A regional health authority buys by tender for its clinics and offices. Its night cleaners are too few to wash long corridors by hand, so it needs a commercial floor cleaning robot that sweeps, scrubs and mops hard floors by itself, up to the skirting boards, and leaves no wet trail where people walk. It works among patients and staff, on grit, standing water and alkaline detergent, at 5 to 35 °C. Linked buildings join by ramps, and the robot must stay put on them if its power fails.

Cleaners look after it daily without tools or heavy lifting, empty it into an ordinary floor drain, and sometimes steer it by hand to its bay. It charges at stations already on the walls.

The maker is a builder of cleaning machines with its own assembly hall, sheet metal and machine shops. Its regular suppliers cover castings, forgings, extrusions, plastics, rubber, springs, wiring, electronics and surface treatment.

| Need | Target or limit |
|---|---|
| Volume | 1,000 a year |
| Size, everything included, handle stowed | 650 wide, 800 long, 700 mm high |
| Mass without water | 70 kg at most |
| Clean water carried | 12.5 litres |
| Work on one charge | 3.5 hours |
| Swept width | 520 mm at least |
| Scrubbed width | 330 mm at least, dried behind, also in turns |
| Ramps | 1 in 8, up, down and parked without power |
| Speed while cleaning | 0.5 m/s at most |
| Heaviest daily lift | 5 kg |
| Height of the handle in use | 800 to 1,050 mm |
| Charging station | two contacts, 180 mm apart, 110 mm above the floor |
| Safety | IEC 63327 |

---

**What a ramp does to 86.5 kg**

I plan for 61.5 kg dry. With both tanks full that makes 86.5 kg. On 1 in 8 (7.1 degrees) it pulls with 86.5 × 9.81 × 0.124 = 105 N. That force sizes motors, brakes and tyre grip. The other hard cases are a ramp's foot, where a rigid chassis loses its drive wheels, and a tool that catches on an edge.

**Two driven wheels on sprung arms**

Two driven wheels near the middle let the robot turn on the spot. One castor in front and two behind carry the rest. Fixed wheels lose: with the castors 492 mm apart, the foot of a 1 in 8 ramp drops about 15 mm below the wheels, and they would hang in the air. So each wheel sits on an 80 mm trailing arm that drops 18 mm and rises 12.

A spring of 2.8 mm wire presses each wheel down with 163 N (6.5 N/mm × 25 mm). The 3.5 kg hub motor adds 34 N. Braking nose down unloads a trailing arm, so at a friction of 0.4 the two tyres hold 2 × 0.4 × 197 / (1 + 0.4 × 82.5/80) = 112 N, against 105. At the ramp's foot the spring has relaxed, and the same sum gives 55 N against 53. The margin is thin. A much stronger preload would lift the castors once the tools are down.

The bought hub motors give 6 N m each, or 145 N at the 165 mm tyres. Their spring-applied brakes hold 2 × 8 / 0.0825 = 194 N without power.

With the tools down, a robot without water leaves only about 85 N on its castors, and 3 N m at each wheel takes 75 of it. The wheel driver is therefore limited to 6 N m in total while cleaning, which leaves little margin when the robot sweeps dry. Ramps over 3 degrees are driven with the tools up, and so aren't cleaned.

**Reaching the skirting board**

A roller needs bearings and a drive at its ends, so no roller reaches the wall. I use a 370 mm roller and two side brushes at the nose, which sweep 582 mm and throw dirt inward. The brushes turn on 36 mm planetary motors of 1.5 N m.

The roller carries 95 N: its deck's 5.15 kg and two springs of 22 N. At a friction of 0.5 that asks 0.5 × 95 × 0.045 = 2.1 N m. A 0.6 N m brushless motor through a 16 to 60 tooth belt gives 2.25 less the belt's loss, so about 2.15. That is hardly more than a guessed friction asks, so the torque has to be measured on wet and dry floors, and softer deck springs fitted if it is higher. The same motor in line would stand 76 mm further out than the belt guard does, and that width cleans nothing. Each end runs in two sealed 6001 bearings, in a housing whose nose hides in the roller's core as a guard against hair.

**No wet trail in a turn**

The squeegee is 444 mm long. When the robot pivots, the roller's ends sweep a radius of √(185² + 150²) = 238 mm about the axle's middle, and the squeegee's ends reach √(222² + 109²) = 247 mm. Mops follow on the same carrier and wipe what is left.

One 200 W fan serves both tools. A three-way valve gives all the suction to the roller's hood for sweeping or to the squeegee for scrubbing, never to both.

**Tools that rise level**

A single hinged arm is simpler, but lifting the squeegee by 25 mm would tilt the carrier by 10 degrees and raise the mops only 16. Four parallel links of 66 mm keep each tool level. A self-locking 500 N actuator lifts it. The roller deck needs about 51 N for its weight and 87 N for its compressed springs. The rod's pin runs on 7 mm into a 12 mm slot, so the tool floats 5 mm up and 7 down.

**Water without lifting**

A full tank weighs over 12.5 kg, so lifting it out breaks the 5 kg limit. The tanks stay in. The cleaner fills one under the lid and empties the other through a cock and a hose that draws out to 450 mm. Stacked full-width tanks would hold as much, but the lower couldn't be opened from above for rinsing. Side by side they leave a 96 mm slot for hoses, valve and filter. Each has about 180 × 278 × 280 mm inside, or 14 litres before its rounded corners and flutes.

**Frame, covers and how they are made**

A 3 mm base plate and a 2 mm upper deck stand 87 mm apart on six turned aluminium posts. The 10 kg battery hangs low between the wheels. The lidar looks out of a slot between the lower and upper covers, about 200 mm above the floor, where it sees chair legs and footrests. On the roof it would look over them.

At 1,000 a year, injection moulds suit the covers: PC-ABS above, ABS below, 3 mm thick (the bumper 2), with draft, and shut-offs that lean at least 3 degrees. The skirt's shrinkage varies, so its M4 screws pass through 6 mm holes under flanged heads. The HDPE tanks are rotomoulded in one shared mould and differ only in their drilled holes. Frame sheets are laser-cut steel, bent with an inside radius of one thickness and powder-coated. The tools' sheets and links are stainless 304. The swing arms are milled and the bearing housings turned from stainless 303, and the squeegee bar is acetal copolymer with stainless thread inserts. Anodised aluminium would save 0.6 kg, but it stands only mildly alkaline detergent. Glue hardly holds on acetal, so the foam seals at the squeegee's ends are glued to its rear blade.

**Steering by hand**

A 30 × 15 mm aluminium column slides in a steel guide and brings the bar from 549 to 929 mm. A push of 100 N bends it with 100 × 429 / 931 = 46 MPa. Two collars 89 mm apart hold the guide, and the upper one takes 100 × 766 / 89 = 860 N. Raised, only 50 mm of column stays in the guide, so the bar has several millimetres of play.

**Power, stop circuit, cables and hoses**

The 25.6 V, 40 Ah pack gives 25.6 × 40 × 0.95 / 275 W = 3.5 hours. One contact of the stop button drops the contactor that feeds every drive, the other goes to the wheel driver. Either sets the brakes.

Suction hoses have a 32 mm bore, the drain 19, the water feed 6. Cables pass the decks in grommets and keep slack at the arms and lifts. A 60 mm fan cools the dry electronics bay behind the screen.

**Assembly and service**

The base plate comes first, then the battery tray with arms and wheels, the castors and the two tools built on the bench. Skirt, lidar and bumper follow, then the loaded upper deck. The upper shell is plugged in while held 280 mm up, then lowered. The handle's bar, side brushes, battery and hatches come last.

Daily, two thumb screws behind the left front hatch free the roller and its debris tray, and two more free the squeegee. The battery comes out from below with four screws, which is workshop work.

**Check against the brief**

- Volume: met; moulds, laser and milling all suit 1,000 a year.
- Size: met, about 585 wide and 682 long over the brush tips, 594 high over the stop button.
- Mass: met by estimate, 61.5 kg.
- Water: met, 12.5 litres in a tank of 14 − 0.3 = 13.7. At the pump's full 300 ml/min, the 11 litres above the float last 37 minutes. The dirty tank stops work at 10 litres.
- Running time: 3.5 hours by calculation, with nothing spare for an ageing pack; to be tested. That allows the roller 105 W. At a constant friction of 0.5, its 530 rpm take 2.1 × 55.5 = 117 W at the shaft alone, and the pack lasts 3.4 hours at most: missed. A slower roller, less load on it or a larger pack must make up for that.
- Swept width: met, 582 mm. Scrubbed width: met, 370 mm, but along a wall a strip of about 65 mm is swept and not scrubbed. That misses the brief's scrubbing up to the skirting board: may cleaners do the strip by hand? Drying in turns: covered by geometry, to be tested.
- Ramps: missed on the way down. Motors and brakes meet 1 in 8, but going down and parking nose down hold only at a friction of 0.4 or more; wet tiles are to be tested. So it must go down tail first and by itself, as a cleaner at the bar would stand below it, with a camera behind and a bumper that yields until the charging plates touch their station. Where that camera looks out, and how the bumper moves round the plates, has to be worked out. Braking then loads the arms: a friction of 0.21 just holds, with 2 × 0.21 × 197 / (1 − 0.21 × 82.5/80) = 106 N, and 0.3 gives 171 N, enough to stop as well. At a crest the arms reach their stops and the castors at one end lift a little.
- Speed: met by the driver's setting. Stopping from 0.5 m/s on the level takes about 0.1 m at 112 N, but over 1 m nose first down a 1 in 8 ramp with the same grip, or 0.16 m tail first with 171 N, and the bumper moves only 4 mm. It is a last switch, and the cameras and lidar must see people first. Near people, and at doors and corners that hide them, the driver therefore holds the robot to 0.05 m/s. On the level it then brakes within 0.05² / (2 × 112 / 86.5) = 0.001 m, which leaves 3 mm, or 60 ms, for the bumper's sensor and the brakes to act; that is to be tested.
- Daily lift: met if the tank is filled by hose or from a small can; nothing taken out daily weighs over 1 kg.
- Daily care without tools: missed. Each hatch is held by an M4 screw that needs a 2.5 mm key. A quarter-turn latch must replace it, with a switch that stops the drives when it opens. The latches' shape on the skirt, and the switches' places and wiring in the stop circuit, have to be worked out.
- Handle: met, 929 mm.
- Charging: met, plates of 70 × 24 mm at the given places; their contact with a bumper below them is to be tested.
- 5 to 35 °C and standing water: not shown. At the fan's full 10 l/s, 110 W warm the bay's air by 110 / 12 = 9 K, to 44 °C; the bought units' limits have to be compared with that. The hub and roller motors must be ordered sealed against water, which their specification doesn't ask yet.
- IEC 63327: to be tested.

Two more points stay open. The debris tray holds only about 0.08 litres below its lip, so it wants emptying often: it must grow, or the health authority be asked how often its cleaners can come. With a flat battery the brakes stay on, and the robot can't be rolled away, so steering it by hand to its bay is then missed. A hold-to-release button with its own small battery must free the brakes, or a dead robot could block an escape route. The button's place within reach of the bar, its battery and its cable have to be worked out.

The squeegee bar, bearing housings and arms are to be soak-tested in the detergents, along with the hub motors, roller motor and actuators, whose cases are still aluminium, and the roller belt's aluminium pulleys.

The model that follows doesn't have the rear camera and bumper, the hatch latches with their switches or the brake release yet. We won't release it before they are in it and tested, the tail-first descent, creep speed, running time, sealed motors and detergent-proof parts are tested too, and the health authority has accepted the unscrubbed strip along the walls.

design.py (build123d, millimetres) builds the pieces and their assembly, and ends with product, the parts list, where each made piece names the folder of its shop programs. Its other words: bodies: what moves as one, the first standing still; joins: how the copies of a body hold; joints: a tree, each at 0 in the pose drawn; stops: copies that meet at the end of a range; loops: pins that close a linkage; couples: gears, screws, belts and cables; followers: pushed along until they touch; rolls: how it runs on the floor; springs: their two ends; cables: drawn only; order: each copy with the way it comes from, and how far; show: about six seconds of the product at work; along: threaded on before the wire is fixed; yearly: how many are made in a year; spec: the ratings, loads, sizes and flows of such a product; drives: what moves each axis; tools: tool points with their payload. Part 1 of 5:

FILE: design.py
"""It drives toward -y; +x is its left side."""

import functools
import math

from build123d import *


SIDES = (1, -1)  # left, right
X, Y, Z = Vector(1, 0, 0), Vector(0, 1, 0), Vector(0, 0, 1)
CUT = Mode.SUBTRACT
FOOT = (Align.CENTER, Align.CENTER, Align.MIN)

# Skin
WALL, SEAM, PANE, DRAFT = 3, 0.8, 1.5, 1
ROOT_R = WALL / 2  # inside corners of the covers
SHUT_OFF = 3  # edges along which a mould's halves shut lean so much, as the lid's ends and the skirt's step do
CORNER_R = 45
SKIRT_W, SKIRT_FRONT, SKIRT_REAR, SKIRT_LOW, SKIRT_DRAFT = 495, -307, 308, 45, 1.5
FLARE_TOP, FLARE_LOW, FLARE = 100, 71, 9
WAIST = ((4, 180), (46, 222))  # (y, z) at both ends of the ramp in the skirt's top
RIM, LEDGE = 4, 22
NECK_X, NECK_Y, NECK_TIP_X, NECK_TIP_Y, NECK_REAR = 231, -66, 45, -196, 268
SHELL_W, SHELL_FRONT, SHELL_REAR, SHELL_DRAFT, TOP, TOP_R = 493, -303.5, 305, 0.6, 575, 40
HEM = ((11, 218), (54, 243))  # (y, z) at both ends of the ramp in the shell's lower edge
SLOPE_ANGLE, SLOPE_BLEND = 40, 9
SCREEN_Y, SCREEN_Z, SCREEN_W, SCREEN_H, SCREEN_R, SCREEN_LAP = -226, 512, 290, 162, 15, 7.5
LID_FRONT, LID_SIDE_REAR, LID_REAR, LID_LOW = -68.5, 235, 251, 523
EAR_X, EAR_W, EAR_REAR = 174, 18, 257
FINGER_Y, FINGER_L, FINGER_H = 10, 80, 14  # a notch under the lid's right edge
BAY_W, BAY_FLOOR, BAY_SILL = 372, 492, 560  # the handle's recess
PANEL_Y, PANEL_L, PANEL_W, BUTTON_X, TOP_WINDOW_D = -110, 260, 70, 93.5, 62
NOTCH_X, NOTCH_W, NOTCH_Y, NOTCH_Z, RANGER_Z, RANGER_W, RANGER_H = 180, 19, -265, 460, 469.5, 10, 6
EYE_Z, EYE_W, EYE_H, EYE_LENS_Z = 365, 30, 122, 406  # upright depth camera
CHIN_Z, CHIN_W, CHIN_H, CHIN_LENS_X, CHIN_RIM = 87, 86, 27, -9, 2  # low depth camera
LENS_D = 19
GAUGE_Y, GAUGE_Z, GAUGE_W, GAUGE_H, GAUGE_TICKS = 165, 386.5, 28, 231, 9
WINDOW_LAP = 4
SHELL_SCREW_Z, SHELL_SCREW_X, SHELL_SCREW_Y, SHELL_SEAT = 260, 135, (-72, 207), 1.4
SONAR_D, SONAR_BODY, SONAR_X, SONAR_Z, SIDE_SONAR_Y, SIDE_SONAR_Z = 19, 17, (133.5, 167.5), 134, (123.5, 157.5), 190.5
REAR_SONAR_X, DOCK_EYE_X = 160, 40  # in the back
HATCH_Y, HATCH_W, HATCH_TOP, HATCH_R = (-143, 159.5), 150, 131, 9
HATCH_GRIP_L, HATCH_GRIP_H = 48, 3  # the finger tab under a hatch
HATCH_LAP, HATCH_STEP = 4, 1.5  # the rebate behind both sides of a hatch
HATCH_SCREW, HATCH_DIMPLE_Z, HATCH_DIMPLE_D = (61, 54), 84, 38  # screw: from the hatch's middle, above the floor
BUMPER_FRONT, BUMPER_END, BUMPER_W, BUMPER_R, BUMPER_WALL, BUMPER_TRAVEL, BUMPER_CREASE = -325, -252, 499, 58, 2, 4, 61
BUMPER_FACET = 6  # its flat ends take so much off the corners' arcs
BUMPER_TOP, BUMPER_TUCK, BUMPER_TIP = FLARE_LOW - 0.5, 2 / 19, 1.6  # under the crease it falls back 2 in 19
CONTACT_X, CONTACT_Z, CONTACT_L, CONTACT_W, CONTACT_PITCH = 90, 110, 70, 24, 50  # charging plates
SLEEVE_D, CONTACT_WASHER = 7, 1  # their screws clamp metal on metal
LIDAR_Y, LIDAR_BASE, LIDAR_PITCH = -250, 60, 48
HANDLE_Y, HANDLE_Z, HANDLE_L, GRIP_D, BLOCK_L, BLOCK_D, HANDLE_TRAVEL = 288, 549, 366, 31, 84, 47, 380
BRUSH_X, BRUSH_Y, BRUSH_R, TUFTS, TUFT_SLOPE, TUFT_D = 198, -276, 93, 4, 37, 7
WHEEL_D, WHEEL_W, WHEEL_X, AXLE_Y, RIM_D = 165, 46, 167, 12, 135

# Frame
PLATE, SHEET, SLAB = 3, 2, 8  # the thicknesses of steel; bends have an inside radius of one thickness
BASE_Z, DECK_Z, BASE_X = 156, 246, 238
BASE_TOP, DECK_TOP = BASE_Z + PLATE, DECK_Z + SHEET
NOSE_Y, NOSE_X, NOSE_LOW, NOSE_WING, TAIL_Y = -286, 118, 47, (160, 115), 296
DECK_FLANGE_TOP = 272
WELL_X, WELL_Y, WELL_D, WELL_BORE, WELL_HOLE = 229, (-232, -40, 75, 250), 17, 12.5, 6  # the holes take up 1 mm of the skirt's shrinkage each way, under flanged screws
POST_D, POSTS = 16, [(s * x, y) for s in SIDES for x, y in ((78, -140), (180, -82), (160, 245))]
TRAY_X, TRAY_Y, TRAY_LOW, TRAY_GAP, TRAY_SCREW_X, TRAY_SCREW_Y = 106, (-82, 95), 42, (-36, 46), 120, (-68, -48, 58, 84)
FLOOR_FRONT, FLOOR_SCREW_Y, TRAY_NOTCH_Z = -70, (-54, 84), 69  # the debris tray rises in front of the floor
PAD, PAD_FREE, PAD_X, PAD_SIZE = 3, 4, 75, (20, 130)  # foam under the battery: squeezed, and as cut
BATTERY_W, BATTERY_Y, BATTERY_TOP, STRAP_Y, STRAP_SCREW_X, DOCK_X, DOCK_D = 200, (-57, 93), 215, -22, 116, 60, 22
CASTOR_Y, CASTOR_X, CASTOR_H, CASTOR_D, CASTOR_TRAIL, CASTOR_PITCH = 246, 135, 70, 50, 23, 48
CASTOR_HAT, CASTOR_SCREW = 59, (73, 20)
BRUSH_FOOT_Z, BRUSH_WEB, BRUSH_SCREW, BRUSH_PCD, BRUSH_MOTOR_L = 66, 23, (12, 39), 28, 82
HATCH_STAY_X, HATCH_STAY_SCREW = 240, (226, 6)
BUMPER_Z, BUMPER_GUIDE_X, BUMPER_STOP_X, BUMPER_FLAG_X, BUMPER_BOSS_Y = 56, 150, 133, 114, -308
BUMPER_BUSH, SEAT_H = (7, 9), 8  # the guides float 0.5 each way in their bushes; the low rubber buffers
CLIFF_X, CLIFF_Z, REAR_CLIFF_Z, CAMERA_PITCH = 97, 90, 108, 45
WIRE_HOLE, WIRE_HOLE_D, SMALL_HOLE_D, HOSE_HOLE_D = (140, -92), 35, 20, 48
PRESS = 0.08  # the oversize of bought plastic parts that are pressed in

# Suspension
ARM_L, ARM_W, ARM_SEAT, ARM_SWING, ARM_STOP, ARM_SHAFT = 80, 25, 19.5, (-13, 8.5), 50, 12  # the wheel drops 18, for the foot of an 8 degree ramp, and rises 12
AXLE_D, AXLE_FLAT, AXLE_CAP_PITCH = 16, 6, 32
AXLE_Z = WHEEL_D / 2
ARM_X, ARM_Y = TRAY_X + 1.1 + ARM_W / 2, AXLE_Y - ARM_L
# 163 N on each wheel: braking unloads the trailing arms, and the tyres must still hold on a wet ramp. Driving unloads the castors,
# so with the tools down the driver gives 6 N m at most, and gathers speed at 0.5 m/s2.
SPRING_D, SPRING_WIRE, SPRING_COILS, SPRING_FREE, SPRING_L = 23, 2.8, 10, 79, BASE_Z - AXLE_Z - ARM_SEAT
BUMPER_SPRING_D, BUMPER_SPRING_WIRE, BUMPER_SPRING_COILS, BUMPER_SPRING_FREE, BUMPER_SPRING_L = 9, 0.8, 8, 28, NOSE_Y - 1 - BUMPER_BOSS_Y

# Lifts: distances along y count from the middle outward, the same in front and behind
LIFT, LINK_L, LINK_T, LINK_GAP, LINK_BUSH_L, PIVOT_Y, PIVOT_Z = 25, 66, 4, 1.5, 4.5, 266, (88, 128)
LINK_REACH = math.sqrt(LINK_L**2 - (LIFT / 2) ** 2)
CARRIER_Z, YOKE_X, YOKE_Y, YOKE_SCREW = 98, 69, (98, 186), ((46, 135), (46, 172))
YOKE_Z = CARRIER_Z + PLATE
ACTUATOR_Y, LUG_X, LUG_PIN, LUG_FLOAT, LUG_SCREW = 112, 7.5, 25, 12, (25, 6.5)
OVERRUN = 7  # at work the rod runs on so far after its tool has touched the floor
LOWER_PIN_Z, UPPER_PIN_Z = YOKE_Z + PLATE + LUG_PIN, DECK_TOP + LUG_PIN
PINS = {"link": (8, 6, 0.7, LINK_BUSH_L + LINK_GAP + PLATE + 0.5), "actuator": (6, 5, 0.7, 2 * (LUG_X + PLATE) + 0.2)}  # shank, DIN 6799 groove, clip, grip

# Roller
ROLLER_Y, ROLLER_D, ROLLER_L, CHEEK_X, HOOD_HALF = -138, 90, 370, 195, 50
ROLLER_Z = ROLLER_D / 2
BELT_PITCH, BELT_W, BELT_TEETH, SMALL_TEETH, LARGE_TEETH, BELT_CENTRES, BELT_ANGLE = 3, 9, 100, 16, 60, 90.55, 28  # HTD 3M
BELT_WAY = Vector(0, -math.cos(math.radians(BELT_ANGLE)), math.sin(math.radians(BELT_ANGLE)))
ROLLER_AXIS = Vector(0, ROLLER_Y, ROLLER_Z)
MOTOR_AXIS = ROLLER_AXIS + BELT_WAY * BELT_CENTRES
BEARING_BORE, BEARING_D, BEARING_W = 12, 28, 8  # 6001
HOUSING_PCD, HOUSING_FLANGE, MOTOR_PCD, GUARD_SCREWS, CAP_SCREWS, COVER_DEPTH = 46, 5, 38, (41, 58), ((-101, 21), (-101, 48)), 24
SPIGOT_D, SPIGOT_END, DRIVE_PIN_X, SHAFT_END = 20, 150, 160, 217
END_SCREW_Z, END_SCREW_PITCH = 116, 56
HOSE_D, HOSE_Y, NOZZLE_X, NOZZLE_Y, HOOD_SCREW = 32, -164, 112, -112, ((85, 165), 37)
SPRAY_D, SPRAY_WALL, SPRAY_L, JET_D, JET_PITCH, JET_COUNT, FEED_D = 10, 1.5, 364, 1, 20, 18, 5
BIN_Y, BIN_CREST, BIN_TOP, BIN_WALL, BIN_PINS = (-101, -75), 18, 39.5, 2, ((-83, 14), (-83, 30))  # the debris tray
FLAP_T, FLAP_GAP, FLAP_TOP, FLAP_CORNER = 2, 3, 38, (156, 12)  # the side brushes pass under its corners
DECK_SPRING_X, DECK_SPRING_WIRE, DECK_SPRING_COILS, DECK_SPRING_FREE, DECK_SPRING_L = 100, 1.6, 7, 82, BASE_Z - YOKE_Z  # 22 N each; with the deck's weight, 10 kg on the roller

# Mops and squeegee
CARRIER_X, CARRIER_FOOT_X, CARRIER_FOOT_Z = 75, 182, 30
MOP_X, MOP_Y, MOP_L, MOP_W, MOP_R, MOP_PAD, MOP_SCREW_X = 106, 171, 208, 48, 8, 8, (105, 165)
BLADE_FOLD = 2  # the carrier's weight folds the blades over by so much before the mops bear
SQUEEGEE_Y, SQUEEGEE_L, SQUEEGEE_W, SQUEEGEE_T, SQUEEGEE_SCREW_X, SQUEEGEE_PORT = 121, 444, 32, 12, 150, 25
DUCT_Y, DUCT_TOP, DUCT_FLANGE, DUCT_SCREW_X, DUCT_FOOT, DUCT_SEAL, DUCT_SEAL_FREE = 172, 128, 5, 29, 38, 2, 3
BLADE_T, BLADE_SCREW_X, WALL_ROLLER, END_SEAL_T = 3, (-198, -120, -40, 40, 120, 198), (214, SQUEEGEE_Y + 6), 10

# Tanks, air and water
TANK_X, TANK_Y, TANK_W, TANK_L, TANK_H, TANK_R, TANK_WALL = 142, 85, 188, 286, 288, 16, 4
TANK_NECK_D, TANK_NECK_H, TANK_CAP_PITCH, TANK_NUTS = 138, 10, 176, ((0, -110), (0, 110))
TANK_TOP, TANK_MOUTH, MOUTH_FLAT, MOUTH_R = DECK_TOP + TANK_H, TANK_NECK_D - 2 * TANK_WALL, 54.5, 10
PORT_Z, AIR_PORT_Y, OUTLET, FLOAT_Y, FLOAT_Z = 495, -12, (200, 150), 198, {1: 285, -1: 458}  # the floats switch at 1.5 l left and 10 l taken up
GASKET, GASKET_FREE, FAN_GASKET, FAN_GASKET_FREE, FILTER_GASKET, FILTER_GASKET_FREE = 2.8, 4, 1.6, 2, 2.1, 3  # squeezed, and as cut
SIGHT_D, SIGHT_SQUEEZE, SIGHT_X, SIGHT_Z = 8, 0.6, 235.7, (280, 500)  # the tubes behind the gauges; their soft elbows seal in the tank's wall
DAM_T, DAM_H = 6, 16  # the rubber strip that keeps spilt water out of the electronics' bay
PIPE_SEAL_D, LIP = 40, 2  # the hole for a pipe's rubber seal; a grommet's flange
BULKHEAD_Y, BULKHEAD_X, BULKHEAD_TOP, BULKHEAD_SCREW = -68, 234, 560, (100, -82)
FILTER_W, FILTER_REAR, FILTER_Z, FILTER_T = 84, 20, (390, 540), 25
FAN_Z, FAN_PITCH, FAN_INLET, FAN_OUTLET, HOSE_PASS_Z, WIRE_PASS_Z = 452, 104, 50, (-60, -98), 338, 290
PUMP, VALVE, PUMP_PITCH, VALVE_PITCH, PUMP_AXIS = (100, 258), (-80, 258), (50, 46), 44, 23  # on the deck behind the tanks, open to hand with the shell off
WATER_Z, FEED_DROP, NOZZLE_DROPS, PUMP_WIRE_HOLE = 182, (196, 251), ((-138, 251), (-196, 251)), (50, 238)

# Electronics
BATTERY_VOLTS = 25.6
BOARD_W, BOARD_H, BOARD_R, BOARD_T, BOARD_PITCH, BOARD_LIFT = 130, 90, 3, 1.6, (120, 80), 8
BOARDS = {"Power board": (152, 335), "Cleaning board": (152, 450), "Control board": (-152, 335)}
SOCKETS = {  # the middle of each plug on its board
    "Power board": {"battery": (-48, 32), "charger": (-29, 32), "contactor": (-8, 32), "wheels": (15, 32), "roller": (32, 32), "cleaning": (48, 32),
                    "power button": (-46, -38), "stop button": (-32, -38), "coil": (-18, -38), "bay fan": (-6, -38), "computer": (8, -38), "screen": (24, -38), "control": (42, -38)},
    "Cleaning board": {"fan": (-45, 32), "supply": (-20, 32), "signals": (25, 38), "diverter": (-33, -13), "left brush": (-46, -38), "right brush": (-33, -38), "pump": (-20, -38), "valve": (-7, -38),
                       "waist lights": (6, -38), "gauge lights": (19, -38), "roller lift": (33, -38), "mop lift": (46, -38)},
    "Control board": {"rangers": (-44, 38), "computer": (-24, 38), "tail": (-8, 38), "signals": (9, 38), "supply": (42, 38), "wheel driver": (-58, 12), "roller driver": (-58, -12), "handle": (58, 12), "floats": (58, -12),
                      "right side sonars": (-46, -38), "right front sonars": (-28, -38), "left front sonars": (-10, -38), "left side sonars": (8, -38), "right nose": (26, -38), "left nose": (44, -38)},
}
MAIN_FUSE = (-48, 12)
COMPUTER, COMPUTER_PITCH = (-152, 455), (120, 96)
WHEEL_DRIVER, WHEEL_DRIVER_PITCH, ROLLER_DRIVER, ROLLER_DRIVER_PITCH = (-130, -215), (142, 50), (110, -240), (88, 30)
CONTACTOR, CONTACTOR_PITCH, EYE_FOOT_SCREW = (205, -170), 50, (10, -252)
BAY_FAN, BAY_FAN_W, BAY_FAN_T, BAY_FAN_PITCH = (200, -240), 60, 25, 50  # it draws 10 l/s from the lidar's slot: 110 W warm the bay by 9 K
VENT_W, VENT_PITCH, VENT_L, VENT_FIRST, VENT_COUNT = 5, 8, 22, (-200, -278), 22
BATTERY_WIRE_HOLE = (98, -108)

# Handle
BAR_D, COLUMN_W, COLUMN_T, COLUMN_WALL, GUIDE_W, GUIDE_T, TUBE_WALL, LINER_DRAFT = 25, 30, 15, 3, 40, 25, 2, 0.5
GUIDE_Y, GUIDE_Z, COLUMN_Z, SOCKET_Z = TAIL_Y - GUIDE_T / 2, (62, 500), (70, 536), 503
BUSH_L, SHOE_L, BUSH_SCREW_Z = 28, 22, 480
LOCK_D, LOCK_PIN_D, LOCK_TRAVEL, LOCK_SLOT = 8, 6, 4, 9
LOCK_Z = GUIDE_Z[1] + LOCK_PIN_D / 2 + 0.3 - HANDLE_TRAVEL  # raised, the pin springs out over the guide's end; a thumb pushes it back
COLLAR_Z, COLLAR_SCREW, COLLAR_SLIT, COLLAR_EAR_X, PINCH_Y, COLLAR_PLAY = (BASE_TOP, DECK_TOP), (33, -4), 2, 17, -25, 0.15
BLOCK_SCREWS = [(s * x, z) for s in SIDES for x, z in ((27, HANDLE_Z), (7, 517))]
HINGE_X, HINGE_Z, HINGE_PITCH, HINGE_REACH, LEAF_ROWS = 163, 566, 20, 20, (14, 34)


def tan(degrees):
    return math.tan(math.radians(degrees))


def facing(at, way, x_dir=None):
    """The plane at a point whose z is that way."""
    way = Vector(way).normalized()
    return Plane(tuple(Vector(at)), x_dir or (Y if abs(way.X) > 0.9 else X - way * way.X), way)


def place(at, way=Z, x_dir=None):
    return facing(at, way, x_dir).location


def rod(at, way, d, length, mode=Mode.ADD, taper=0):
    """A cylinder from a point along a direction; with taper, it narrows by that draft."""
    with Locations(facing(at, way)):
        if taper:
            Cone(d / 2, d / 2 - length * tan(taper), length, align=FOOT, mode=mode)
        else:
            Cylinder(d / 2, length, align=FOOT, mode=mode)


def holes(points, way, d, depth):
    """Holes from those points along a direction."""
    with Locations(*[facing(p, way) for p in points]):
        Cylinder(d / 2, depth, align=FOOT, mode=CUT)


def block(xs, ys, zs, mode=Mode.ADD):
    """A box between two values of x, of y and of z."""
    with Locations(tuple((a + b) / 2 for a, b in (xs, ys, zs))):
        Box(*(abs(b - a) for a, b in (xs, ys, zs)), mode=mode)


def outline(plane, points, radius=0):
    """A sketch through those corners, all rounded by radius or each by its own third number."""
    with BuildSketch(plane) as sketch:
        turn = sum(a[0] * b[1] - a[1] * b[0] for a, b in zip(points, [*points[1:], points[0]]))
        Polygon(*[p[:2] for p in (points if turn > 0 else points[::-1])], align=None)
        for p in points:
            if r := p[2] if len(p) > 2 else radius:
                fillet(sketch.vertices().sort_by_distance((p[0], p[1], 0))[0], r)
    return sketch.sketch


def rounded(plane, us, vs, radius):
    """A sketch of a rounded rectangle between two values on each of the plane's axes."""
    with BuildSketch(plane) as sketch:
        with Locations(((us[0] + us[1]) / 2, (vs[0] + vs[1]) / 2)):
            RectangleRounded(abs(us[1] - us[0]), abs(vs[1] - vs[0]), radius)
    return sketch.sketch


def stadium(plane, width, height):
    with BuildSketch(plane) as sketch:
        SlotOverall(max(width, height), min(width, height), rotation=90 * (height > width))
    return sketch.sketch


def both(half):
    return (-half, half)


def turned(profile):
    """A piece revolved about z from its half section (r, z)."""
    with BuildPart() as piece:
        revolve(outline(Plane.XZ, profile), Axis.Z)
    return piece.part


def edges_at(body, z):
    """The edges that lie level at that height."""
    return body.edges().filter_by(Plane.XY).filter_by_position(Axis.Z, z - 0.01, z + 0.01)


def level(z):
    return Plane.XY.offset(z)


def across(x):
    """The plane at x, with y and z as its axes."""
    return Plane.YZ.offset(x)


def frontal(y):
    """The plane at y, with x and z as its axes; it faces forward."""
    return Plane.XZ.offset(-y)


def bent(plane, points, t):
    """A sketch of sheet t thick, bent square along those points of one face; the metal lies to their left."""
    ways = [(Vector(*b) - Vector(*a)).normalized() for a, b in zip(points, points[1:])]
    lefts = [Z.cross(w) * t for w in ways]
    shifts = [lefts[0], *(a + b for a, b in zip(lefts, lefts[1:])), lefts[-1]]
    turns = [0, *(a.cross(b).Z for a, b in zip(ways, ways[1:])), 0]
    face = [(*p, t * (1.5 + turn / 2) * abs(turn)) for p, turn in zip(points, turns)]
    back = [(p[0] + d.X, p[1] + d.Y, t * (1.5 - turn / 2) * abs(turn)) for p, d, turn in zip(points, shifts, turns)]
    return outline(plane, face + back[::-1])


def belt_shape(plane, a, ra, b, rb):
    """A sketch of two circles joined by their tangents."""
    a, b = Vector(*a), Vector(*b)
    way = (b - a).normalized()
    sine = (ra - rb) / (b - a).length
    up, down = (way * sine + Z.cross(way) * s * math.sqrt(1 - sine**2) for s in SIDES)
    with BuildSketch(plane) as sketch:
        with BuildLine():
            ThreePointArc(a + up * ra, a - way * ra, a + down * ra)
            Line(a + down * ra, b + down * rb)
            ThreePointArc(b + down * rb, b + way * rb, b + up * rb)
            Line(b + up * rb, a + up * ra)
        make_face()
    return sketch.sketch


def grid(centre, pitch):
    """Four places round a centre."""
    return [(centre[0] + u * pitch[0] / 2, centre[1] + v * pitch[1] / 2) for u in SIDES for v in SIDES]


def ring(diameter, count, start=0):
    """Places on a pitch circle."""
    return [(diameter / 2 * math.cos(a), diameter / 2 * math.sin(a)) for a in (math.radians(start + 360 * k / count) for k in range(count))]


def bore(points, d, z=(-50, 700)):
    """Upright holes at those (x, y)."""
    holes([(x, y, z[0]) for x, y in points], Z, d, z[1] - z[0])


def thread(d, start, end, male=False, pitch=None):
    return {"male": male, "d": d, "pitch": pitch or PITCH[d], "from": list(start), "to": list(end)}


PITCH = {3: 0.5, 4: 0.7, 5: 0.8, 6: 1, 8: 1.25}  # ISO 261, coarse
CLEAR = {3: 3.4, 4: 4.5, 5: 5.5, 6: 6.6, 8: 9}  # ISO 273, medium
CLINCH = {3: 4.2, 4: 5.4, 5: 6.4, 6: 8.7}  # holes for self-clinching nuts and standoffs


# ---------------------------------------------------------------- skin

SLOPE = facing((0, SCREEN_Y, SCREEN_Z), (0, -tan(SLOPE_ANGLE), 1))
SHELL_LOW = HEM[0][1]


def shell_face(way, along, z):
    """The plane that lies on the white shell's upright wall toward way, at that place along it."""
    lean = (z - SHELL_LOW) * tan(SHELL_DRAFT)
    out = {1: SHELL_REAR, -1: -SHELL_FRONT}[round(way.Y)] if way.Y else SHELL_W / 2
    return facing(way * (out - lean) + (X if way.Y else Y) * along + Z * z, way + Z * tan(SHELL_DRAFT), Z.cross(way))


def skirt_face(way, along, z):
    """The same on the skirt."""
    lean = (z - SKIRT_LOW) * tan(SKIRT_DRAFT)
    out = {1: SKIRT_REAR, -1: -SKIRT_FRONT}[round(way.Y)] if way.Y else SKIRT_W / 2
    return facing(way * (out - lean) + (X if way.Y else Y) * along + Z * z, way + Z * tan(SKIRT_DRAFT), Z.cross(way))


FLARE_SLOPE = FLARE / (FLARE_TOP - FLARE_LOW)
CHIN = facing(skirt_face(-Y, 0, CHIN_Z).origin - Y * FLARE_SLOPE * (FLARE_TOP - CHIN_Z), (0, -1, FLARE_SLOPE + tan(SKIRT_DRAFT)))
EYE = shell_face(-Y, 0, EYE_Z)
GAUGES = [shell_face(X * s, GAUGE_Y, GAUGE_Z) for s in SIDES]
SHELL_SCREWS = [(way, shell_face(way, along, SHELL_SCREW_Z).origin) for way, row in ((-Y, both(SHELL_SCREW_X)), (X, SHELL_SCREW_Y), (-X, SHELL_SCREW_Y)) for along in row]
SONARS = [(-Y, skirt_face(-Y, s * x, SONAR_Z)) for s in SIDES for x in SONAR_X] + [(X * s, skirt_face(X * s, y, SIDE_SONAR_Z)) for s in SIDES for y in SIDE_SONAR_Y]
REAR_SONARS, DOCK_EYES = ([(Y, skirt_face(Y, s * x, SIDE_SONAR_Z)) for s in SIDES] for x in (REAR_SONAR_X, DOCK_EYE_X))
HATCHES = [(X * s, skirt_face(X * s, y, SKIRT_LOW)) for s in SIDES for y in HATCH_Y]
CONTACTS = [skirt_face(Y, s * CONTACT_X, CONTACT_Z) for s in SIDES]
CONTACT_SCREWS = [plane.shift_origin(plane.origin + X * x) for plane in CONTACTS for x in both(CONTACT_PITCH / 2)]
WELLS = [(s * WELL_X, y) for s in SIDES for y in WELL_Y]
LIDAR_SCREWS = grid((0, LIDAR_Y), (LIDAR_PITCH, LIDAR_PITCH))
BAY_WALL = facing((0, LID_REAR + 1 - (HINGE_Z - BAY_FLOOR) * tan(SHELL_DRAFT), HINGE_Z), Y + Z * tan(SHELL_DRAFT), -X)
HINGE_AXIS = BAY_WALL.origin + BAY_WALL.z_dir * 5
HINGE_SCREW_X = [s * HINGE_X + x for s in SIDES for x in both(HINGE_PITCH / 2)]
HINGE_SCREWS = [BAY_WALL.origin - BAY_WALL.y_dir * HINGE_REACH + X * x for x in HINGE_SCREW_X]
LID_SCREWS = [(x, HINGE_AXIS.Y - row) for x in HINGE_SCREW_X for row in LEAF_ROWS]


def below(ramp, drop=0):
    """All that lies under a line that runs level, up a ramp and level again."""
    (y0, z0), (y1, z1) = ramp
    with BuildPart() as under:
        extrude(outline(Plane.YZ, [(-400, 0), (400, 0), (400, z1 - drop), (y1, z1 - drop, 40), (y0, z0 - drop, 40), (-400, z0 - drop)]), 300, both=True)
    return under.part


@functools.cache
def white_body(inset=0):
    """The upper body as one solid; with inset, the room inside it."""
    with BuildPart() as body:
        extrude(rounded(level(SHELL_LOW), both(SHELL_W / 2 - inset), (SHELL_FRONT + inset, SHELL_REAR - inset), CORNER_R - inset), TOP - SHELL_LOW - inset, taper=SHELL_DRAFT)
        fillet(body.edges().group_by(Axis.Z)[-1], TOP_R - inset)
        split(bisect_by=SLOPE.offset(-inset), keep=Keep.BOTTOM)
        fillet(body.faces().filter_by(SLOPE).edges(), SLOPE_BLEND - inset)
    return body.part


def lid_room(gap=0):
    """What the lid takes of the upper body, less its seam; that is twice as wide behind, where the lid swings past."""
    top, low, rear = TOP + 20, LID_LOW + gap, LID_SIDE_REAR - 2 * gap + 1.5
    front, half, sill = LID_FRONT + gap - 1, BAY_W / 2 - 0.8 - gap, BAY_SILL + gap
    lean, bay_lean = ((top - z) * tan(SHUT_OFF) for z in (low, sill))
    with BuildPart() as room:
        extrude(outline(Plane.YZ, [(front, top), (front + lean, low, 6), (rear - lean, low, 6), (rear, top)]), SHELL_W, both=True)
        extrude(outline(frontal(LID_REAR + 10), [(-half, top), (bay_lean - half, sill), (half - bay_lean, sill), (half, top)]), LID_REAR - LID_SIDE_REAR + 20)
    return room.part


def finger_notch():
    front, rear, low = FINGER_Y - FINGER_L / 2, FINGER_Y + FINGER_L / 2, LID_LOW - FINGER_H
    with BuildPart() as notch:
        extrude(outline(across(-SHELL_W / 2), [(front, LID_LOW + 1), (front + 6, low, 8), (rear - 6, low, 8), (rear, LID_LOW + 1)]), 15)
    return notch.part


def lid_lip():
    """The lid closes on this."""
    with BuildPart() as lip:
        extrude(rounded(level(TOP - 2 * WALL), both(BAY_W / 2), (LID_FRONT - 3, LID_FRONT + 8), 2), WALL)
    return lip.part


def handle_bay(grow=0):
    with BuildPart() as bay:
        extrude(rounded(level(BAY_FLOOR - grow), both(BAY_W / 2 + grow), (LID_REAR + 1 - grow, SHELL_REAR + 30), 4 + grow), TOP - BAY_FLOOR + 10, taper=-SHELL_DRAFT)
        fillet(bay.edges().group_by(Axis.Z)[0], ROOT_R + grow)
    return bay.part


def ranger_notches(grow=0):
    with BuildPart() as notches:
        for s in SIDES:
            extrude(rounded(level(NOTCH_Z - grow), (s * NOTCH_X - NOTCH_W / 2 - grow, s * NOTCH_X + NOTCH_W / 2 + grow), (SHELL_FRONT + 6, NOTCH_Y + grow), 1 + grow), 30, taper=-DRAFT)
    return notches.part


@functools.cache
def shell_room():
    """The hollow of the upper shell."""
    with BuildPart() as room:
        add(white_body(WALL))
        add(handle_bay(WALL), mode=CUT)
        fillet(new_edges(white_body(WALL), handle_bay(WALL), combined=room.part), ROOT_R)
        add([ranger_notches(WALL), lid_lip()], mode=CUT)
        extrude(stadium(facing((0, PANEL_Y, TOP - 2 * WALL), Z), PANEL_L + 3, PANEL_W + 3), WALL + 1, taper=-20, mode=CUT)  # under the control panel's seat
    return room.part


def window_seat(plane, width, height, way):
    """A stadium window's rebate and opening, cut along way."""
    with BuildPart() as seat:
        extrude(stadium(plane.offset(-PANE), width + 0.5, height + 0.5), 60, dir=way)
        extrude(stadium(plane.offset(-WALL - 1), width - 2 * WINDOW_LAP, height - 2 * WINDOW_LAP), 10, dir=way)
    return seat.part


def screen_seat():
    """The screen's rebate and opening; their walls stand upright, along the draw."""
    floor = SLOPE.offset(-PANE)
    with BuildPart() as seat:
        extrude(rounded(floor, both(SCREEN_W / 2 + 0.5), (-SCREEN_H / 2 - 0.3 - PANE * tan(SLOPE_ANGLE), SCREEN_H / 2 + 0.3), SCREEN_R - 1), 10, dir=Z)
        extrude(rounded(floor, both(SCREEN_W / 2 - SCREEN_LAP), both(SCREEN_H / 2 - SCREEN_LAP), 3), 5, dir=-Z)
    return seat.part


@functools.cache
def shell_openings():
    """The openings that lie across the shell's draft: (the way each faces, its solid)."""
    cuts = [(-Y, window_seat(EYE, EYE_W, EYE_H, -Y)), *((X * s, window_seat(g, GAUGE_W, GAUGE_H, X * s)) for s, g in zip(SIDES, GAUGES))]
    for way, at in SHELL_SCREWS:
        with BuildPart() as seat:
            rod(at - way * SHELL_SEAT, way, 8.5, 60)
            rod(at - way * (WALL + 1), way, 4.5, 10)
        cuts.append((way, seat.part))
    for s in SIDES:
        with BuildPart() as window:
            extrude(rounded(facing((s * NOTCH_X, NOTCH_Y + WALL + 1, RANGER_Z), -Y), both(RANGER_W / 2 + 0.2), both(RANGER_H / 2 + 0.2), 1.7), 100)
        cuts.append((-Y, window.part))
    for at in HINGE_SCREWS:
        with BuildPart() as hole:
            rod(at - Y * (WALL + 1), Y, CLEAR[4], 120)
        cuts.append((Y, hole.part))
    return cuts


@functools.cache
def make_upper_shell():
    with BuildPart() as shell:
        add(white_body())
        add([below(HEM), handle_bay(), ranger_notches()], mode=CUT)
        extrude(stadium(facing((0, PANEL_Y, TOP - WALL), Z), PANEL_L + SEAM, PANEL_W + SEAM), WALL + 1, mode=CUT)
        extrude(stadium(facing((0, PANEL_Y, TOP - 10), Z), PANEL_L - 14, PANEL_W - 14), 10, mode=CUT)
        extrude(rounded(level(BAY_FLOOR - 5), both(GUIDE_W / 2 + 1), (GUIDE_Y - GUIDE_T / 2 - 1, GUIDE_Y + GUIDE_T / 2 + 1), 1), 10, mode=CUT)
        add([shell_room(), finger_notch(), lid_room() - lid_lip(), screen_seat(), *(cut for _, cut in shell_openings())], mode=CUT)
    return shell.part


@functools.cache
def make_lid():
    with BuildPart() as lid:
        add(white_body())
        add(white_body(WALL), mode=CUT)
        add(lid_room(SEAM), mode=Mode.INTERSECT)
        block(both(BAY_W / 2), (LID_REAR, LID_REAR + 20), (LID_LOW, TOP + 1), CUT)
        for s in SIDES:  # ears over the hinges
            extrude(rounded(level(TOP - WALL), (s * EAR_X - EAR_W / 2, s * EAR_X + EAR_W / 2), (LID_REAR - 5, EAR_REAR), 2), WALL)
        high = TOP - WALL - HINGE_AXIS.Z + 2
        for x in HINGE_SCREW_X:  # two rows of bosses on a rib take the hinges' torque as a couple
            extrude(rounded(level(TOP - WALL), (x - 0.9, x + 0.9), (HINGE_AXIS.Y - LEAF_ROWS[1] - 14, HINGE_AXIS.Y - LEAF_ROWS[0]), 0.5), 1 - high, taper=DRAFT)
        for x, y in LID_SCREWS:
            rod((x, y, TOP - WALL), -Z, 6.5, high, taper=DRAFT)
        bore(LID_SCREWS, 2.3, (HINGE_AXIS.Z - 5, TOP - WALL + 1))
    return lid.part


TOP_CAMERA_SCREWS = [(x, PANEL_Y) for x in both(38)]


def make_control_panel():
    with BuildPart() as panel:
        extrude(stadium(facing((0, PANEL_Y, TOP - WALL), Z), PANEL_L, PANEL_W), WALL)
        for x, y in TOP_CAMERA_SCREWS:
            rod((x, y, TOP - WALL), -Z, 6.5, 8, taper=DRAFT)
        bore(TOP_CAMERA_SCREWS, 2.3, (0, TOP - 2))
        rod((0, PANEL_Y, TOP - PANE), Z, TOP_WINDOW_D + 0.4, 5, CUT)
        bore([(0, PANEL_Y)], 30)
        with Locations((-BUTTON_X, PANEL_Y, TOP - 1)):  # the stop button's dish
            Cone(15, 22, 1, align=FOOT, mode=CUT)
        bore([(-BUTTON_X, PANEL_Y)], 16.2)  # IEC 60947-5-1, 16 mm
        bore([(BUTTON_X, PANEL_Y)], 22.3)  # IEC 60947-5-1, 22 mm
    return panel.part


def pane(width, height, lens=None):
    with BuildPart() as window:
        extrude(stadium(Plane.XY, width, height), PANE)
        if lens:
            bore([lens], LENS_D + 0.2)
    return window.part


def make_upright_window():
    return pane(EYE_W, EYE_H, (0, EYE_LENS_Z - EYE_Z))


def make_low_window():
    return pane(CHIN_W - 2 * CHIN_RIM - 0.2, CHIN_H - 2 * CHIN_RIM - 0.2, (CHIN_LENS_X, 0))


def make_low_bezel():
    with BuildPart() as bezel:
        extrude(stadium(Plane.XY, CHIN_W, CHIN_H), PANE)
        extrude(stadium(Plane.XY, CHIN_W - 2 * CHIN_RIM, CHIN_H - 2 * CHIN_RIM), PANE, mode=CUT)
    return bezel.part


def make_top_window():
    return turned([(LENS_D / 2 + 0.1, 0), (TOP_WINDOW_D / 2, 0), (TOP_WINDOW_D / 2, PANE), (LENS_D / 2 + 0.1, PANE)])


TICK_PITCH, TICK_L, TICK_W = 24, 10, 0.15
TICKS = [(k - (GAUGE_TICKS - 1) / 2) * TICK_PITCH for k in range(GAUGE_TICKS)]


def make_gauge():
    with BuildPart() as gauge:
        extrude(stadium(Plane.XY, GAUGE_W, GAUGE_H), PANE)
        for y in TICKS:
            block(both(TICK_L / 2), (y - TICK_W / 2, y + TICK_W / 2), (PANE - 0.3, PANE), CUT)
    return gauge.part


@functools.cache
def grey_body(inset=0):
    """The lower body as one solid, without its top; with inset, the room inside it."""
    def section(z, flare):
        lean = inset + (z - SKIRT_LOW) * tan(SKIRT_DRAFT)
        return rounded(level(z), both(SKIRT_W / 2 - lean), (SKIRT_FRONT + lean - flare, SKIRT_REAR - lean), CORNER_R - lean)

    with BuildPart() as body:
        extrude(section(FLARE_TOP, 0), 150, taper=SKIRT_DRAFT)
        loft([section(FLARE_LOW, FLARE), section(FLARE_TOP, 0)], ruled=True)
        extrude(section(FLARE_LOW, FLARE), SKIRT_LOW - FLARE_LOW, taper=-SKIRT_DRAFT)
    return body.part


@functools.cache
def skirt_openings():
    """The openings that lie across the skirt's draft: (the way each faces, its solid)."""
    cuts = [(-Y, window_seat(CHIN.shift_origin(CHIN.origin + CHIN.y_dir * 0.25), CHIN_W, CHIN_H + 0.5, -Y))]
    for way, plane in SONARS + REAR_SONARS + DOCK_EYES:
        with BuildPart() as port:
            rod(plane.origin - way * (WALL + 1), way, SONAR_BODY + 0.2, 70)
        cuts.append((way, port.part))
    for way, plane in HATCHES:
        with BuildPart() as door:
            for lap, reach in ((0, 60), (HATCH_LAP, -WALL)):
                extrude(rounded(plane.offset(-HATCH_STEP), both(HATCH_W / 2 + SEAM / 2 - lap), (-HATCH_R - 1, HATCH_TOP - SKIRT_LOW + SEAM / 2), HATCH_R), reach, dir=way)
        cuts.append((way, door.part))
    for plane in CONTACT_SCREWS:
        with BuildPart() as hole:
            rod(plane.origin - Y * (WALL + 1), Y, SLEEVE_D + 0.4, 70)
        cuts.append((Y, hole.part))
    return cuts


def top_edges(body):
    """The edges round the stepped top of the lower body."""
    return [e for e in body.edges() if e.bounding_box().min.Z > BASE_TOP and e.bounding_box().size.X < SKIRT_W - CORNER_R]


def well_top(y):
    return WAIST[y > WAIST[1][0]][1] - WALL


@functools.cache
def skirt_room():
    """The hollow of the skirt, under its ledge."""
    with BuildPart() as room:
        add(grey_body(WALL))
        add(below(WAIST, 2 * WALL), mode=Mode.INTERSECT)
        fillet(top_edges(room), ROOT_R)
        for x, y in WELLS:  # screw wells that stand on the base plate
            rod((x, y, well_top(y)), -Z, WELL_D, well_top(y) - BASE_TOP, CUT, SHELL_DRAFT)
    return room.part


def diffuser_seat():
    """The room inside the skirt's rim, over its ledge."""
    inside, ledge = grey_body(RIM), below(WAIST, WALL)
    with BuildPart() as seat:
        add(inside)
        add(ledge, mode=CUT)
        fillet(new_edges(inside, ledge, combined=seat.part), SEAM)
    return seat.part


def bumper_place():
    end = BUMPER_END + BUMPER_TRAVEL + 0.3
    with BuildPart() as room:
        extrude(outline(Plane.YZ, [(BUMPER_FRONT - 80, 0), (end + FLARE_LOW * tan(SHUT_OFF), 0), (end, FLARE_LOW), (BUMPER_FRONT - 80, FLARE_LOW)]), SKIRT_W, both=True)
    return room.part


@functools.cache
def make_skirt():
    with BuildPart() as skirt:
        add(grey_body())
        add(below(WAIST), mode=Mode.INTERSECT)
        fillet(top_edges(skirt), WALL)
        add([skirt_room(), diffuser_seat(), bumper_place(), *(cut for _, cut in skirt_openings())], mode=CUT)
        extrude(rounded(level(WAIST[0][1] - 10), both(SKIRT_W / 2 - LEDGE - 7), (SKIRT_FRONT + LEDGE, TAIL_Y + 0.5), 20), 60, taper=-SHELL_DRAFT, mode=CUT)
        for x, y in WELLS:
            rod((x, y, well_top(y) + 1), -Z, WELL_BORE, well_top(y) + 1 - BASE_TOP - WALL, CUT, SHELL_DRAFT)
        bore(WELLS, WELL_HOLE, (BASE_Z, BASE_TOP + 5))
    return skirt.part


def neck(inset=0):
    """The waist behind the lidar's slot."""
    half = [(NECK_TIP_X, NECK_TIP_Y, 30), (NECK_X, NECK_Y, 15), (NECK_X, NECK_REAR, CORNER_R - 12)]
    with BuildPart() as body:
        with BuildSketch(level(WAIST[0][1] - 5)):
            add(outline(Plane.XY, half + [(-x, y, r) for x, y, r in half[::-1]]))
            offset(amount=-inset)
        extrude(amount=DECK_Z - WAIST[0][1] + 5, taper=DRAFT)
    return body.part


def waist_body(inset=0):
    """The neck on all that lies under the slot's floor; with inset, the room inside it."""
    floor, upright = below(WAIST, inset), neck(inset)
    with BuildPart() as body:
        add([floor, upright])
        fillet(new_edges(floor, upright, combined=body.part), ROOT_R + inset)
    return body.part


@functools.cache
def make_waist_diffuser():
    with BuildPart() as waist:
        add(grey_body(RIM + SEAM))
        add(waist_body(), mode=Mode.INTERSECT)
        add(waist_body(WALL), mode=CUT)
        block(both(GUIDE_W / 2 + 1), (TAIL_Y - GUIDE_T - 1, SKIRT_REAR), (WAIST[0][1], DECK_Z), CUT)  # for the handle's guide
        bore(LIDAR_SCREWS, CLEAR[3])
        bore([(0, LIDAR_Y + 12)], 14)
    return waist.part


def bumper_loft(inset, low):
    """The lip's front and corners, down to that height."""
    def section(z, back):
        return rounded(level(z), both(BUMPER_W / 2 + BUMPER_FACET - inset - back / 2), (BUMPER_FRONT + inset + back, BUMPER_END + 80), BUMPER_R - inset - back / 2)

    with BuildPart() as body:
        loft([section(low, (BUMPER_CREASE - low) * BUMPER_TUCK), section(BUMPER_CREASE - inset / 2, 0), section(BUMPER_TOP + 1 - inset, 9)], ruled=True)
    return body.part


def bumper_room():
    """The hollow of the lip. It is open below, where the mould's halves shut along its sides: they lean."""
    half, low = BUMPER_W / 2 - BUMPER_TIP, SKIRT_LOW - 10
    with BuildPart() as room:
        add(bumper_loft(BUMPER_WALL, low))
        extrude(outline(Plane.YZ, [(BUMPER_END, low), (BUMPER_END, BUMPER_TOP - BUMPER_WALL), (BUMPER_END - 90, BUMPER_TOP - BUMPER_WALL - 90 * tan(SHELL_DRAFT)), (BUMPER_END - 90, low)]), BUMPER_W, both=True, mode=Mode.INTERSECT)
        extrude(bumper_plan(low, half, BUMPER_END - 90), FLARE_LOW, mode=Mode.INTERSECT)
        fillet([e for e in room.edges() if e.bounding_box().min.Z > low + 1 and e.center().Y < BUMPER_END - 1], BUMPER_WALL / 2)
    return room.part


def bumper_plan(z, half, front, radius=0):
    """A sketch that narrows from the lip's ends forward, as a shut-off does."""
    narrow = half - (BUMPER_END - front) * tan(SHUT_OFF)
    return outline(level(z), [(-half, BUMPER_END), (-narrow, front, radius), (narrow, front, radius), (half, BUMPER_END)])


def bumper_mouth():
    """The opening in the lip's top, under the skirt."""
    with BuildPart() as mouth:
        extrude(bumper_plan(BUMPER_CREASE, BUMPER_W / 2 - 7, BUMPER_FRONT + 15, CORNER_R - 3), 20)
    return mouth.part


@functools.cache
def make_bumper():
    with BuildPart() as bumper:
        add(bumper_loft(0, SKIRT_LOW - 3))
        extrude(rounded(frontal(BUMPER_END), both(BUMPER_W / 2 - 0.1), (SKIRT_LOW, BUMPER_TOP), 0.5), 90, taper=SHELL_DRAFT, mode=Mode.INTERSECT)
        add([bumper_room(), bumper_mouth()], mode=CUT)
        lip, root, tip = bumper.part, BUMPER_FRONT + 1.8, NOSE_Y - SEAT_H - BUMPER_TRAVEL
        with BuildPart() as bosses:  # for the guides and against the buffers
            for s in SIDES:
                rod((s * BUMPER_GUIDE_X, root, BUMPER_Z), Y, 11, BUMPER_BOSS_Y - root, taper=SHELL_DRAFT)
                rod((s * BUMPER_STOP_X, root, BUMPER_Z), Y, 12.5, tip - root, taper=DRAFT)
        fillet(new_edges(lip, bosses.part, combined=bumper.part), BUMPER_WALL / 4)
        for s in SIDES:  # the bosses' holes, and the sensors' flags
            rod((s * BUMPER_GUIDE_X, BUMPER_BOSS_Y, BUMPER_Z), -Y, 6, 10, CUT)
            rod((s * BUMPER_GUIDE_X, BUMPER_BOSS_Y - 10, BUMPER_Z), -Y, 5, 4, CUT, 2 * DRAFT)
            rod((s * BUMPER_STOP_X, tip, BUMPER_Z), -Y, 8, tip - root - 1.5, CUT, DRAFT)
            fillet(bumper.edges(Select.LAST).sort_by(Axis.Y)[0], 0.8)
            extrude(rounded(frontal(root), (s * BUMPER_FLAG_X - 1.1, s * BUMPER_FLAG_X + 1.1), (BUMPER_Z - 5, BUMPER_Z + 4), 0.6), root - NOSE_Y + 13, taper=SHELL_DRAFT)
    return bumper.part


HATCH_SCREW_AT = Vector(HATCH_SCREW[0], (HATCH_SCREW[1] - SKIRT_LOW) / math.cos(math.radians(SKIRT_DRAFT)), 0)
HATCH_SCREW_WAY = Z.rotate(Axis.X, SKIRT_DRAFT)  # level, as the hatch leans with the skirt
HATCH_BOSS = SKIRT_W / 2 - (HATCH_SCREW[1] - SKIRT_LOW) * tan(SKIRT_DRAFT) - HATCH_STAY_X

HATCH_TAB_X, HATCH_TAB_GAP, HATCH_SEAT = 38, 0.2, 2


def make_hatch():
    """Its outside lies on z = 0 and its lower edge on y = 0."""
    high, half = HATCH_TOP - SKIRT_LOW - SEAM / 2, HATCH_W / 2 - SEAM / 2
    with BuildPart() as hatch:
        for x, deep in ((half, HATCH_STEP), (half - HATCH_LAP, WALL)):
            extrude(outline(Plane.XY, [(-x, 0), (x, 0), (x, high, HATCH_R), (-x, high, HATCH_R)]), -deep)
        extrude(outline(Plane.XY, [(-HATCH_GRIP_L / 2, 1), (2 - HATCH_GRIP_L / 2, -HATCH_GRIP_H, 2), (HATCH_GRIP_L / 2 - 2, -HATCH_GRIP_H, 2), (HATCH_GRIP_L / 2, 1)]), -WALL)
        rod(HATCH_SCREW_AT - HATCH_SCREW_WAY, -HATCH_SCREW_WAY, 11, HATCH_BOSS - 1, taper=2 * SKIRT_DRAFT)
        for x in both(HATCH_TAB_X):  # tabs that hook behind the skirt
            block((x - 8, x + 8), (high - 2.5, high), (-WALL - HATCH_TAB_GAP, -WALL))
            block((x - 8, x + 8), (high - 2.5, high + 7), (-WALL - HATCH_TAB_GAP - 2, -WALL - HATCH_TAB_GAP))
        rod(HATCH_SCREW_AT - HATCH_SCREW_WAY * HATCH_SEAT, HATCH_SCREW_WAY, 8, 3, CUT, -2 * SKIRT_DRAFT)
        rod(HATCH_SCREW_AT - Z * 10, Z, 5, 10, CUT)
        with BuildSketch(Plane.XY):  # the ring that marks where to push
            with Locations((0, HATCH_DIMPLE_Z - SKIRT_LOW)):
                Circle(HATCH_DIMPLE_D / 2)
                Circle(HATCH_DIMPLE_D / 2 - 3, mode=CUT)
        extrude(amount=-0.6, mode=CUT)
    return hatch.part


def make_charging_plate():
    with BuildPart() as plate:
        extrude(rounded(Plane.XY, both(CONTACT_L / 2), both(CONTACT_W / 2), 5), SHEET)
        bore([(x, 0) for x in both(CONTACT_PITCH / 2)], CLEAR[4])
    return plate.part


# ---------------------------------------------------------------- frame

ENDS = (-1, 1)  # the roller's lift in front, the mops' lift behind
CASTORS = [(0, -CASTOR_Y), (CASTOR_X, CASTOR_Y), (-CASTOR_X, CASTOR_Y)]
CASTOR_BRACKET_SCREWS = [p for at in CASTORS for p in grid(at, [2 * v for v in CASTOR_SCREW])]
TRAY_SCREWS = [(s * TRAY_SCREW_X, y) for s in SIDES for y in TRAY_SCREW_Y]
FLOOR_SCREWS = [(s * TRAY_SCREW_X, y) for s in SIDES for y in FLOOR_SCREW_Y]
COLLAR_SCREWS = [(s * COLLAR_SCREW[0], GUIDE_Y + COLLAR_SCREW[1]) for s in SIDES]
DECK_SPRINGS = [(s * DECK_SPRING_X, ROLLER_Y) for s in SIDES]
STRAP_SCREWS = [(s * STRAP_SCREW_X, STRAP_Y) for s in SIDES]
BUFFERS = [(s * ARM_X, AXLE_Y) for s in SIDES]
BRUSH_BRACKET_SCREWS = [(s * BRUSH_X + x, BRUSH_Y + BRUSH_SCREW[1]) for s in SIDES for x in both(BRUSH_SCREW[0])]
HATCH_STAYS = [(s, y + s * HATCH_SCREW[0]) for s in SIDES for y in HATCH_Y]
HATCH_STAY_SCREWS = [(s * HATCH_STAY_SCREW[0], y + v) for s, y in HATCH_STAYS for v in both(HATCH_STAY_SCREW[1])]
PUMP_SCREWS = grid(PUMP, PUMP_PITCH) + [(VALVE[0], VALVE[1] + y) for y in both(VALVE_PITCH / 2)]
DECK_GROMMETS = [FEED_DROP, *NOZZLE_DROPS, PUMP_WIRE_HOLE, BATTERY_WIRE_HOLE]
NOZZLES = [(s * NOZZLE_X, NOZZLE_Y) for s in SIDES]
HOSES = [(0, HOSE_Y), (0, DUCT_Y)]
DRAIN = (-OUTLET[0], OUTLET[1])
LUG_SCREWS = [p for e in ENDS for p in grid((0, e * ACTUATOR_Y), [2 * v for v in LUG_SCREW])]
TANK_SCREWS = [(s * TANK_X + x, TANK_Y + y) for s in SIDES for x, y in TANK_NUTS]
BULKHEAD_SCREWS = [(x, BULKHEAD_SCREW[1]) for x in both(BULKHEAD_SCREW[0])]
BULKHEAD_POSTS = [p for p in POSTS if p[1] == BULKHEAD_SCREW[1]]
EYE_SCREWS = [(x, EYE_FOOT_SCREW[1]) for x in both(EYE_FOOT_SCREW[0])]
DRIVER_SCREWS = grid(WHEEL_DRIVER, WHEEL_DRIVER_PITCH) + grid(ROLLER_DRIVER, ROLLER_DRIVER_PITCH) + [(CONTACTOR[0], CONTACTOR[1] + y) for y in both(CONTACTOR_PITCH / 2)]
BAY_FAN_SCREWS = grid(BAY_FAN, (BAY_FAN_PITCH, BAY_FAN_PITCH))
DECK_NUTS = LUG_SCREWS + BULKHEAD_SCREWS + EYE_SCREWS + DRIVER_SCREWS + PUMP_SCREWS + BAY_FAN_SCREWS
GROMMETS = [(s * WIRE_HOLE[0], WIRE_HOLE[1]) for s in SIDES]
SMALL_GROMMETS = NOZZLES + [(s * BRUSH_X, BRUSH_Y + 9) for s in SIDES]
NOSE_SCREWS = [(s * x, z) for s in SIDES for x, z in ((CAMERA_PITCH / 2, CHIN_Z), (BUMPER_FLAG_X, BUMPER_Z + 11), (CLIFF_X, CLIFF_Z))]
BUMPER_GUIDES, BUMPER_STOPS = ([(s * x, BUMPER_Z) for s in SIDES] for x in (BUMPER_GUIDE_X, BUMPER_STOP_X))
FAN_SCREWS = grid((0, FAN_Z), (FAN_PITCH, FAN_PITCH))
BOARD_SCREWS = [p for at in BOARDS.values() for p in grid(at, BOARD_PITCH)]
COMPUTER_SCREWS = grid(COMPUTER, COMPUTER_PITCH)
DECK_FLANGE = SHELL_W / 2 - WALL - (DECK_FLANGE_TOP - SHELL_LOW) * tan(SHELL_DRAFT) - 0.03  # the side flanges' outside
DECK_NOSE = SHELL_FRONT + SHELL_W / 2 - DECK_FLANGE
EYE_BACK = -279


def make_base_plate():
    front, rear = NOSE_Y + 2 * PLATE, TAIL_Y - PLATE
    with BuildPart() as base:
        extrude(outline(level(BASE_Z), [(-BASE_X, front, 25), (BASE_X, front, 25), (BASE_X, rear, 32), (-BASE_X, rear, 32)]), PLATE)
        extrude(bent(Plane.YZ, [(front + 5, BASE_TOP), (NOSE_Y, BASE_TOP), (NOSE_Y, NOSE_LOW)], PLATE), NOSE_X, both=True)
        extrude(rounded(frontal(NOSE_Y + PLATE), both(NOSE_WING[0]), (NOSE_LOW, NOSE_WING[1]), 4), PLATE)  # wings carry the bumper near its corners
        extrude(rounded(frontal(NOSE_Y + 5), both(40), (0, CASTOR_H + 3), 6), 10, mode=CUT)  # the castor swings through the nose
        block(both(GUIDE_W / 2 + 0.5), (TAIL_Y - GUIDE_T - 0.5, TAIL_Y + 5), (BASE_Z, BASE_TOP), CUT)
        windows = [(both(BATTERY_W / 2 + 0.5), (BATTERY_Y[0] - 0.5, BATTERY_Y[1] + 0.5), 2)]
        windows += [((s * (WHEEL_X - 33), s * (WHEEL_X + 28)), (AXLE_Y - 62, AXLE_Y + 62), 8) for s in SIDES]
        windows += [((-18, 50), (e * (ACTUATOR_Y - 15), e * (ACTUATOR_Y + 15)), 3) for e in ENDS]
        for xs, ys, radius in windows:
            extrude(rounded(level(BASE_Z), xs, ys, radius), PLATE, mode=CUT)
        top = (BASE_Z, BASE_TOP)
        bore(HOSES, HOSE_HOLE_D, top)
        bore(SMALL_GROMMETS, SMALL_HOLE_D, top)
        bore(GROMMETS, WIRE_HOLE_D, top)
        bore([DRAIN], 21, top)
        bore(TANK_SCREWS[1::2], 14, top)  # a key reaches the tanks' rear screws
        bore(POSTS + TRAY_SCREWS + CASTOR_BRACKET_SCREWS, CLEAR[6], top)
        bore(BRUSH_BRACKET_SCREWS, CLEAR[5], top)
        bore(STRAP_SCREWS, CLINCH[5], top)
        bore(COLLAR_SCREWS, CLINCH[6], top)
        bore(BUFFERS + DECK_SPRINGS + WELLS + HATCH_STAY_SCREWS, 4, top)
        bore(LIDAR_SCREWS, 3, top)
        holes([(x, NOSE_Y, z) for x, z in NOSE_SCREWS], Y, CLEAR[3], PLATE)
        for points, d in ((BUMPER_GUIDES, BUMPER_BUSH[1]), (BUMPER_STOPS, 4)):
            holes([(x, NOSE_Y, z) for x, z in points], Y, d, PLATE)
    return base.part


def make_upper_deck():
    side, front, rear, top = DECK_FLANGE - 2 * SHEET, DECK_NOSE + 2 * SHEET, TAIL_Y - SHEET, DECK_FLANGE_TOP
    with BuildPart() as deck:
        extrude(rounded(level(DECK_Z), both(side), (front, rear), CORNER_R - 7), SHEET)
        extrude(bent(Plane.YZ, [(DECK_NOSE, top), (DECK_NOSE, DECK_Z), (front + 5, DECK_Z)], SHEET), 190, both=True)
        extrude(bent(Plane.XZ, [(-DECK_FLANGE, top), (-DECK_FLANGE, DECK_Z), (DECK_FLANGE, DECK_Z), (DECK_FLANGE, top)], SHEET), 245, both=True)
        block(both(GUIDE_W / 2 + 0.5), (TAIL_Y - GUIDE_T - 0.5, TAIL_Y + 5), (DECK_Z, DECK_TOP), CUT)
        inlets = [((BAY_FAN[0] + k * VENT_PITCH, BAY_FAN[1]), 2 * math.sqrt(28**2 - (k * VENT_PITCH) ** 2)) for k in range(-3, 4)]
        outlets = [((VENT_FIRST[0] + k * VENT_PITCH, VENT_FIRST[1]), VENT_L) for k in range(VENT_COUNT)]
        for at, length in inlets + outlets:  # cooling air
            extrude(stadium(facing((*at, DECK_Z), Z), VENT_W, round(length)), SHEET, mode=CUT)
        for e in ENDS:  # the actuators' eyes come through
            extrude(rounded(level(DECK_Z), both(9), (e * (ACTUATOR_Y - 12), e * (ACTUATOR_Y + 12)), 2), SHEET, mode=CUT)
        extrude(stadium(facing((0, HOSE_Y + 1, DECK_Z), Z), HOSE_D + 14, HOSE_D + 20), SHEET, mode=CUT)
        floor = (DECK_Z, DECK_TOP)
        bore(HOSES[1:], HOSE_HOLE_D, floor)
        bore(GROMMETS + [OUTLET, DRAIN], WIRE_HOLE_D, floor)
        bore(DECK_GROMMETS, SMALL_HOLE_D, floor)
        bore([FAN_OUTLET], HOSE_D, floor)
        bore(POSTS + TANK_SCREWS, CLEAR[6], floor)
        bore(DECK_NUTS, CLINCH[4], floor)
        bore(COLLAR_SCREWS, CLINCH[6], floor)
        for way, at in SHELL_SCREWS:
            rod(at, -way, CLINCH[4], 2 * WALL, CUT)
    return deck.part
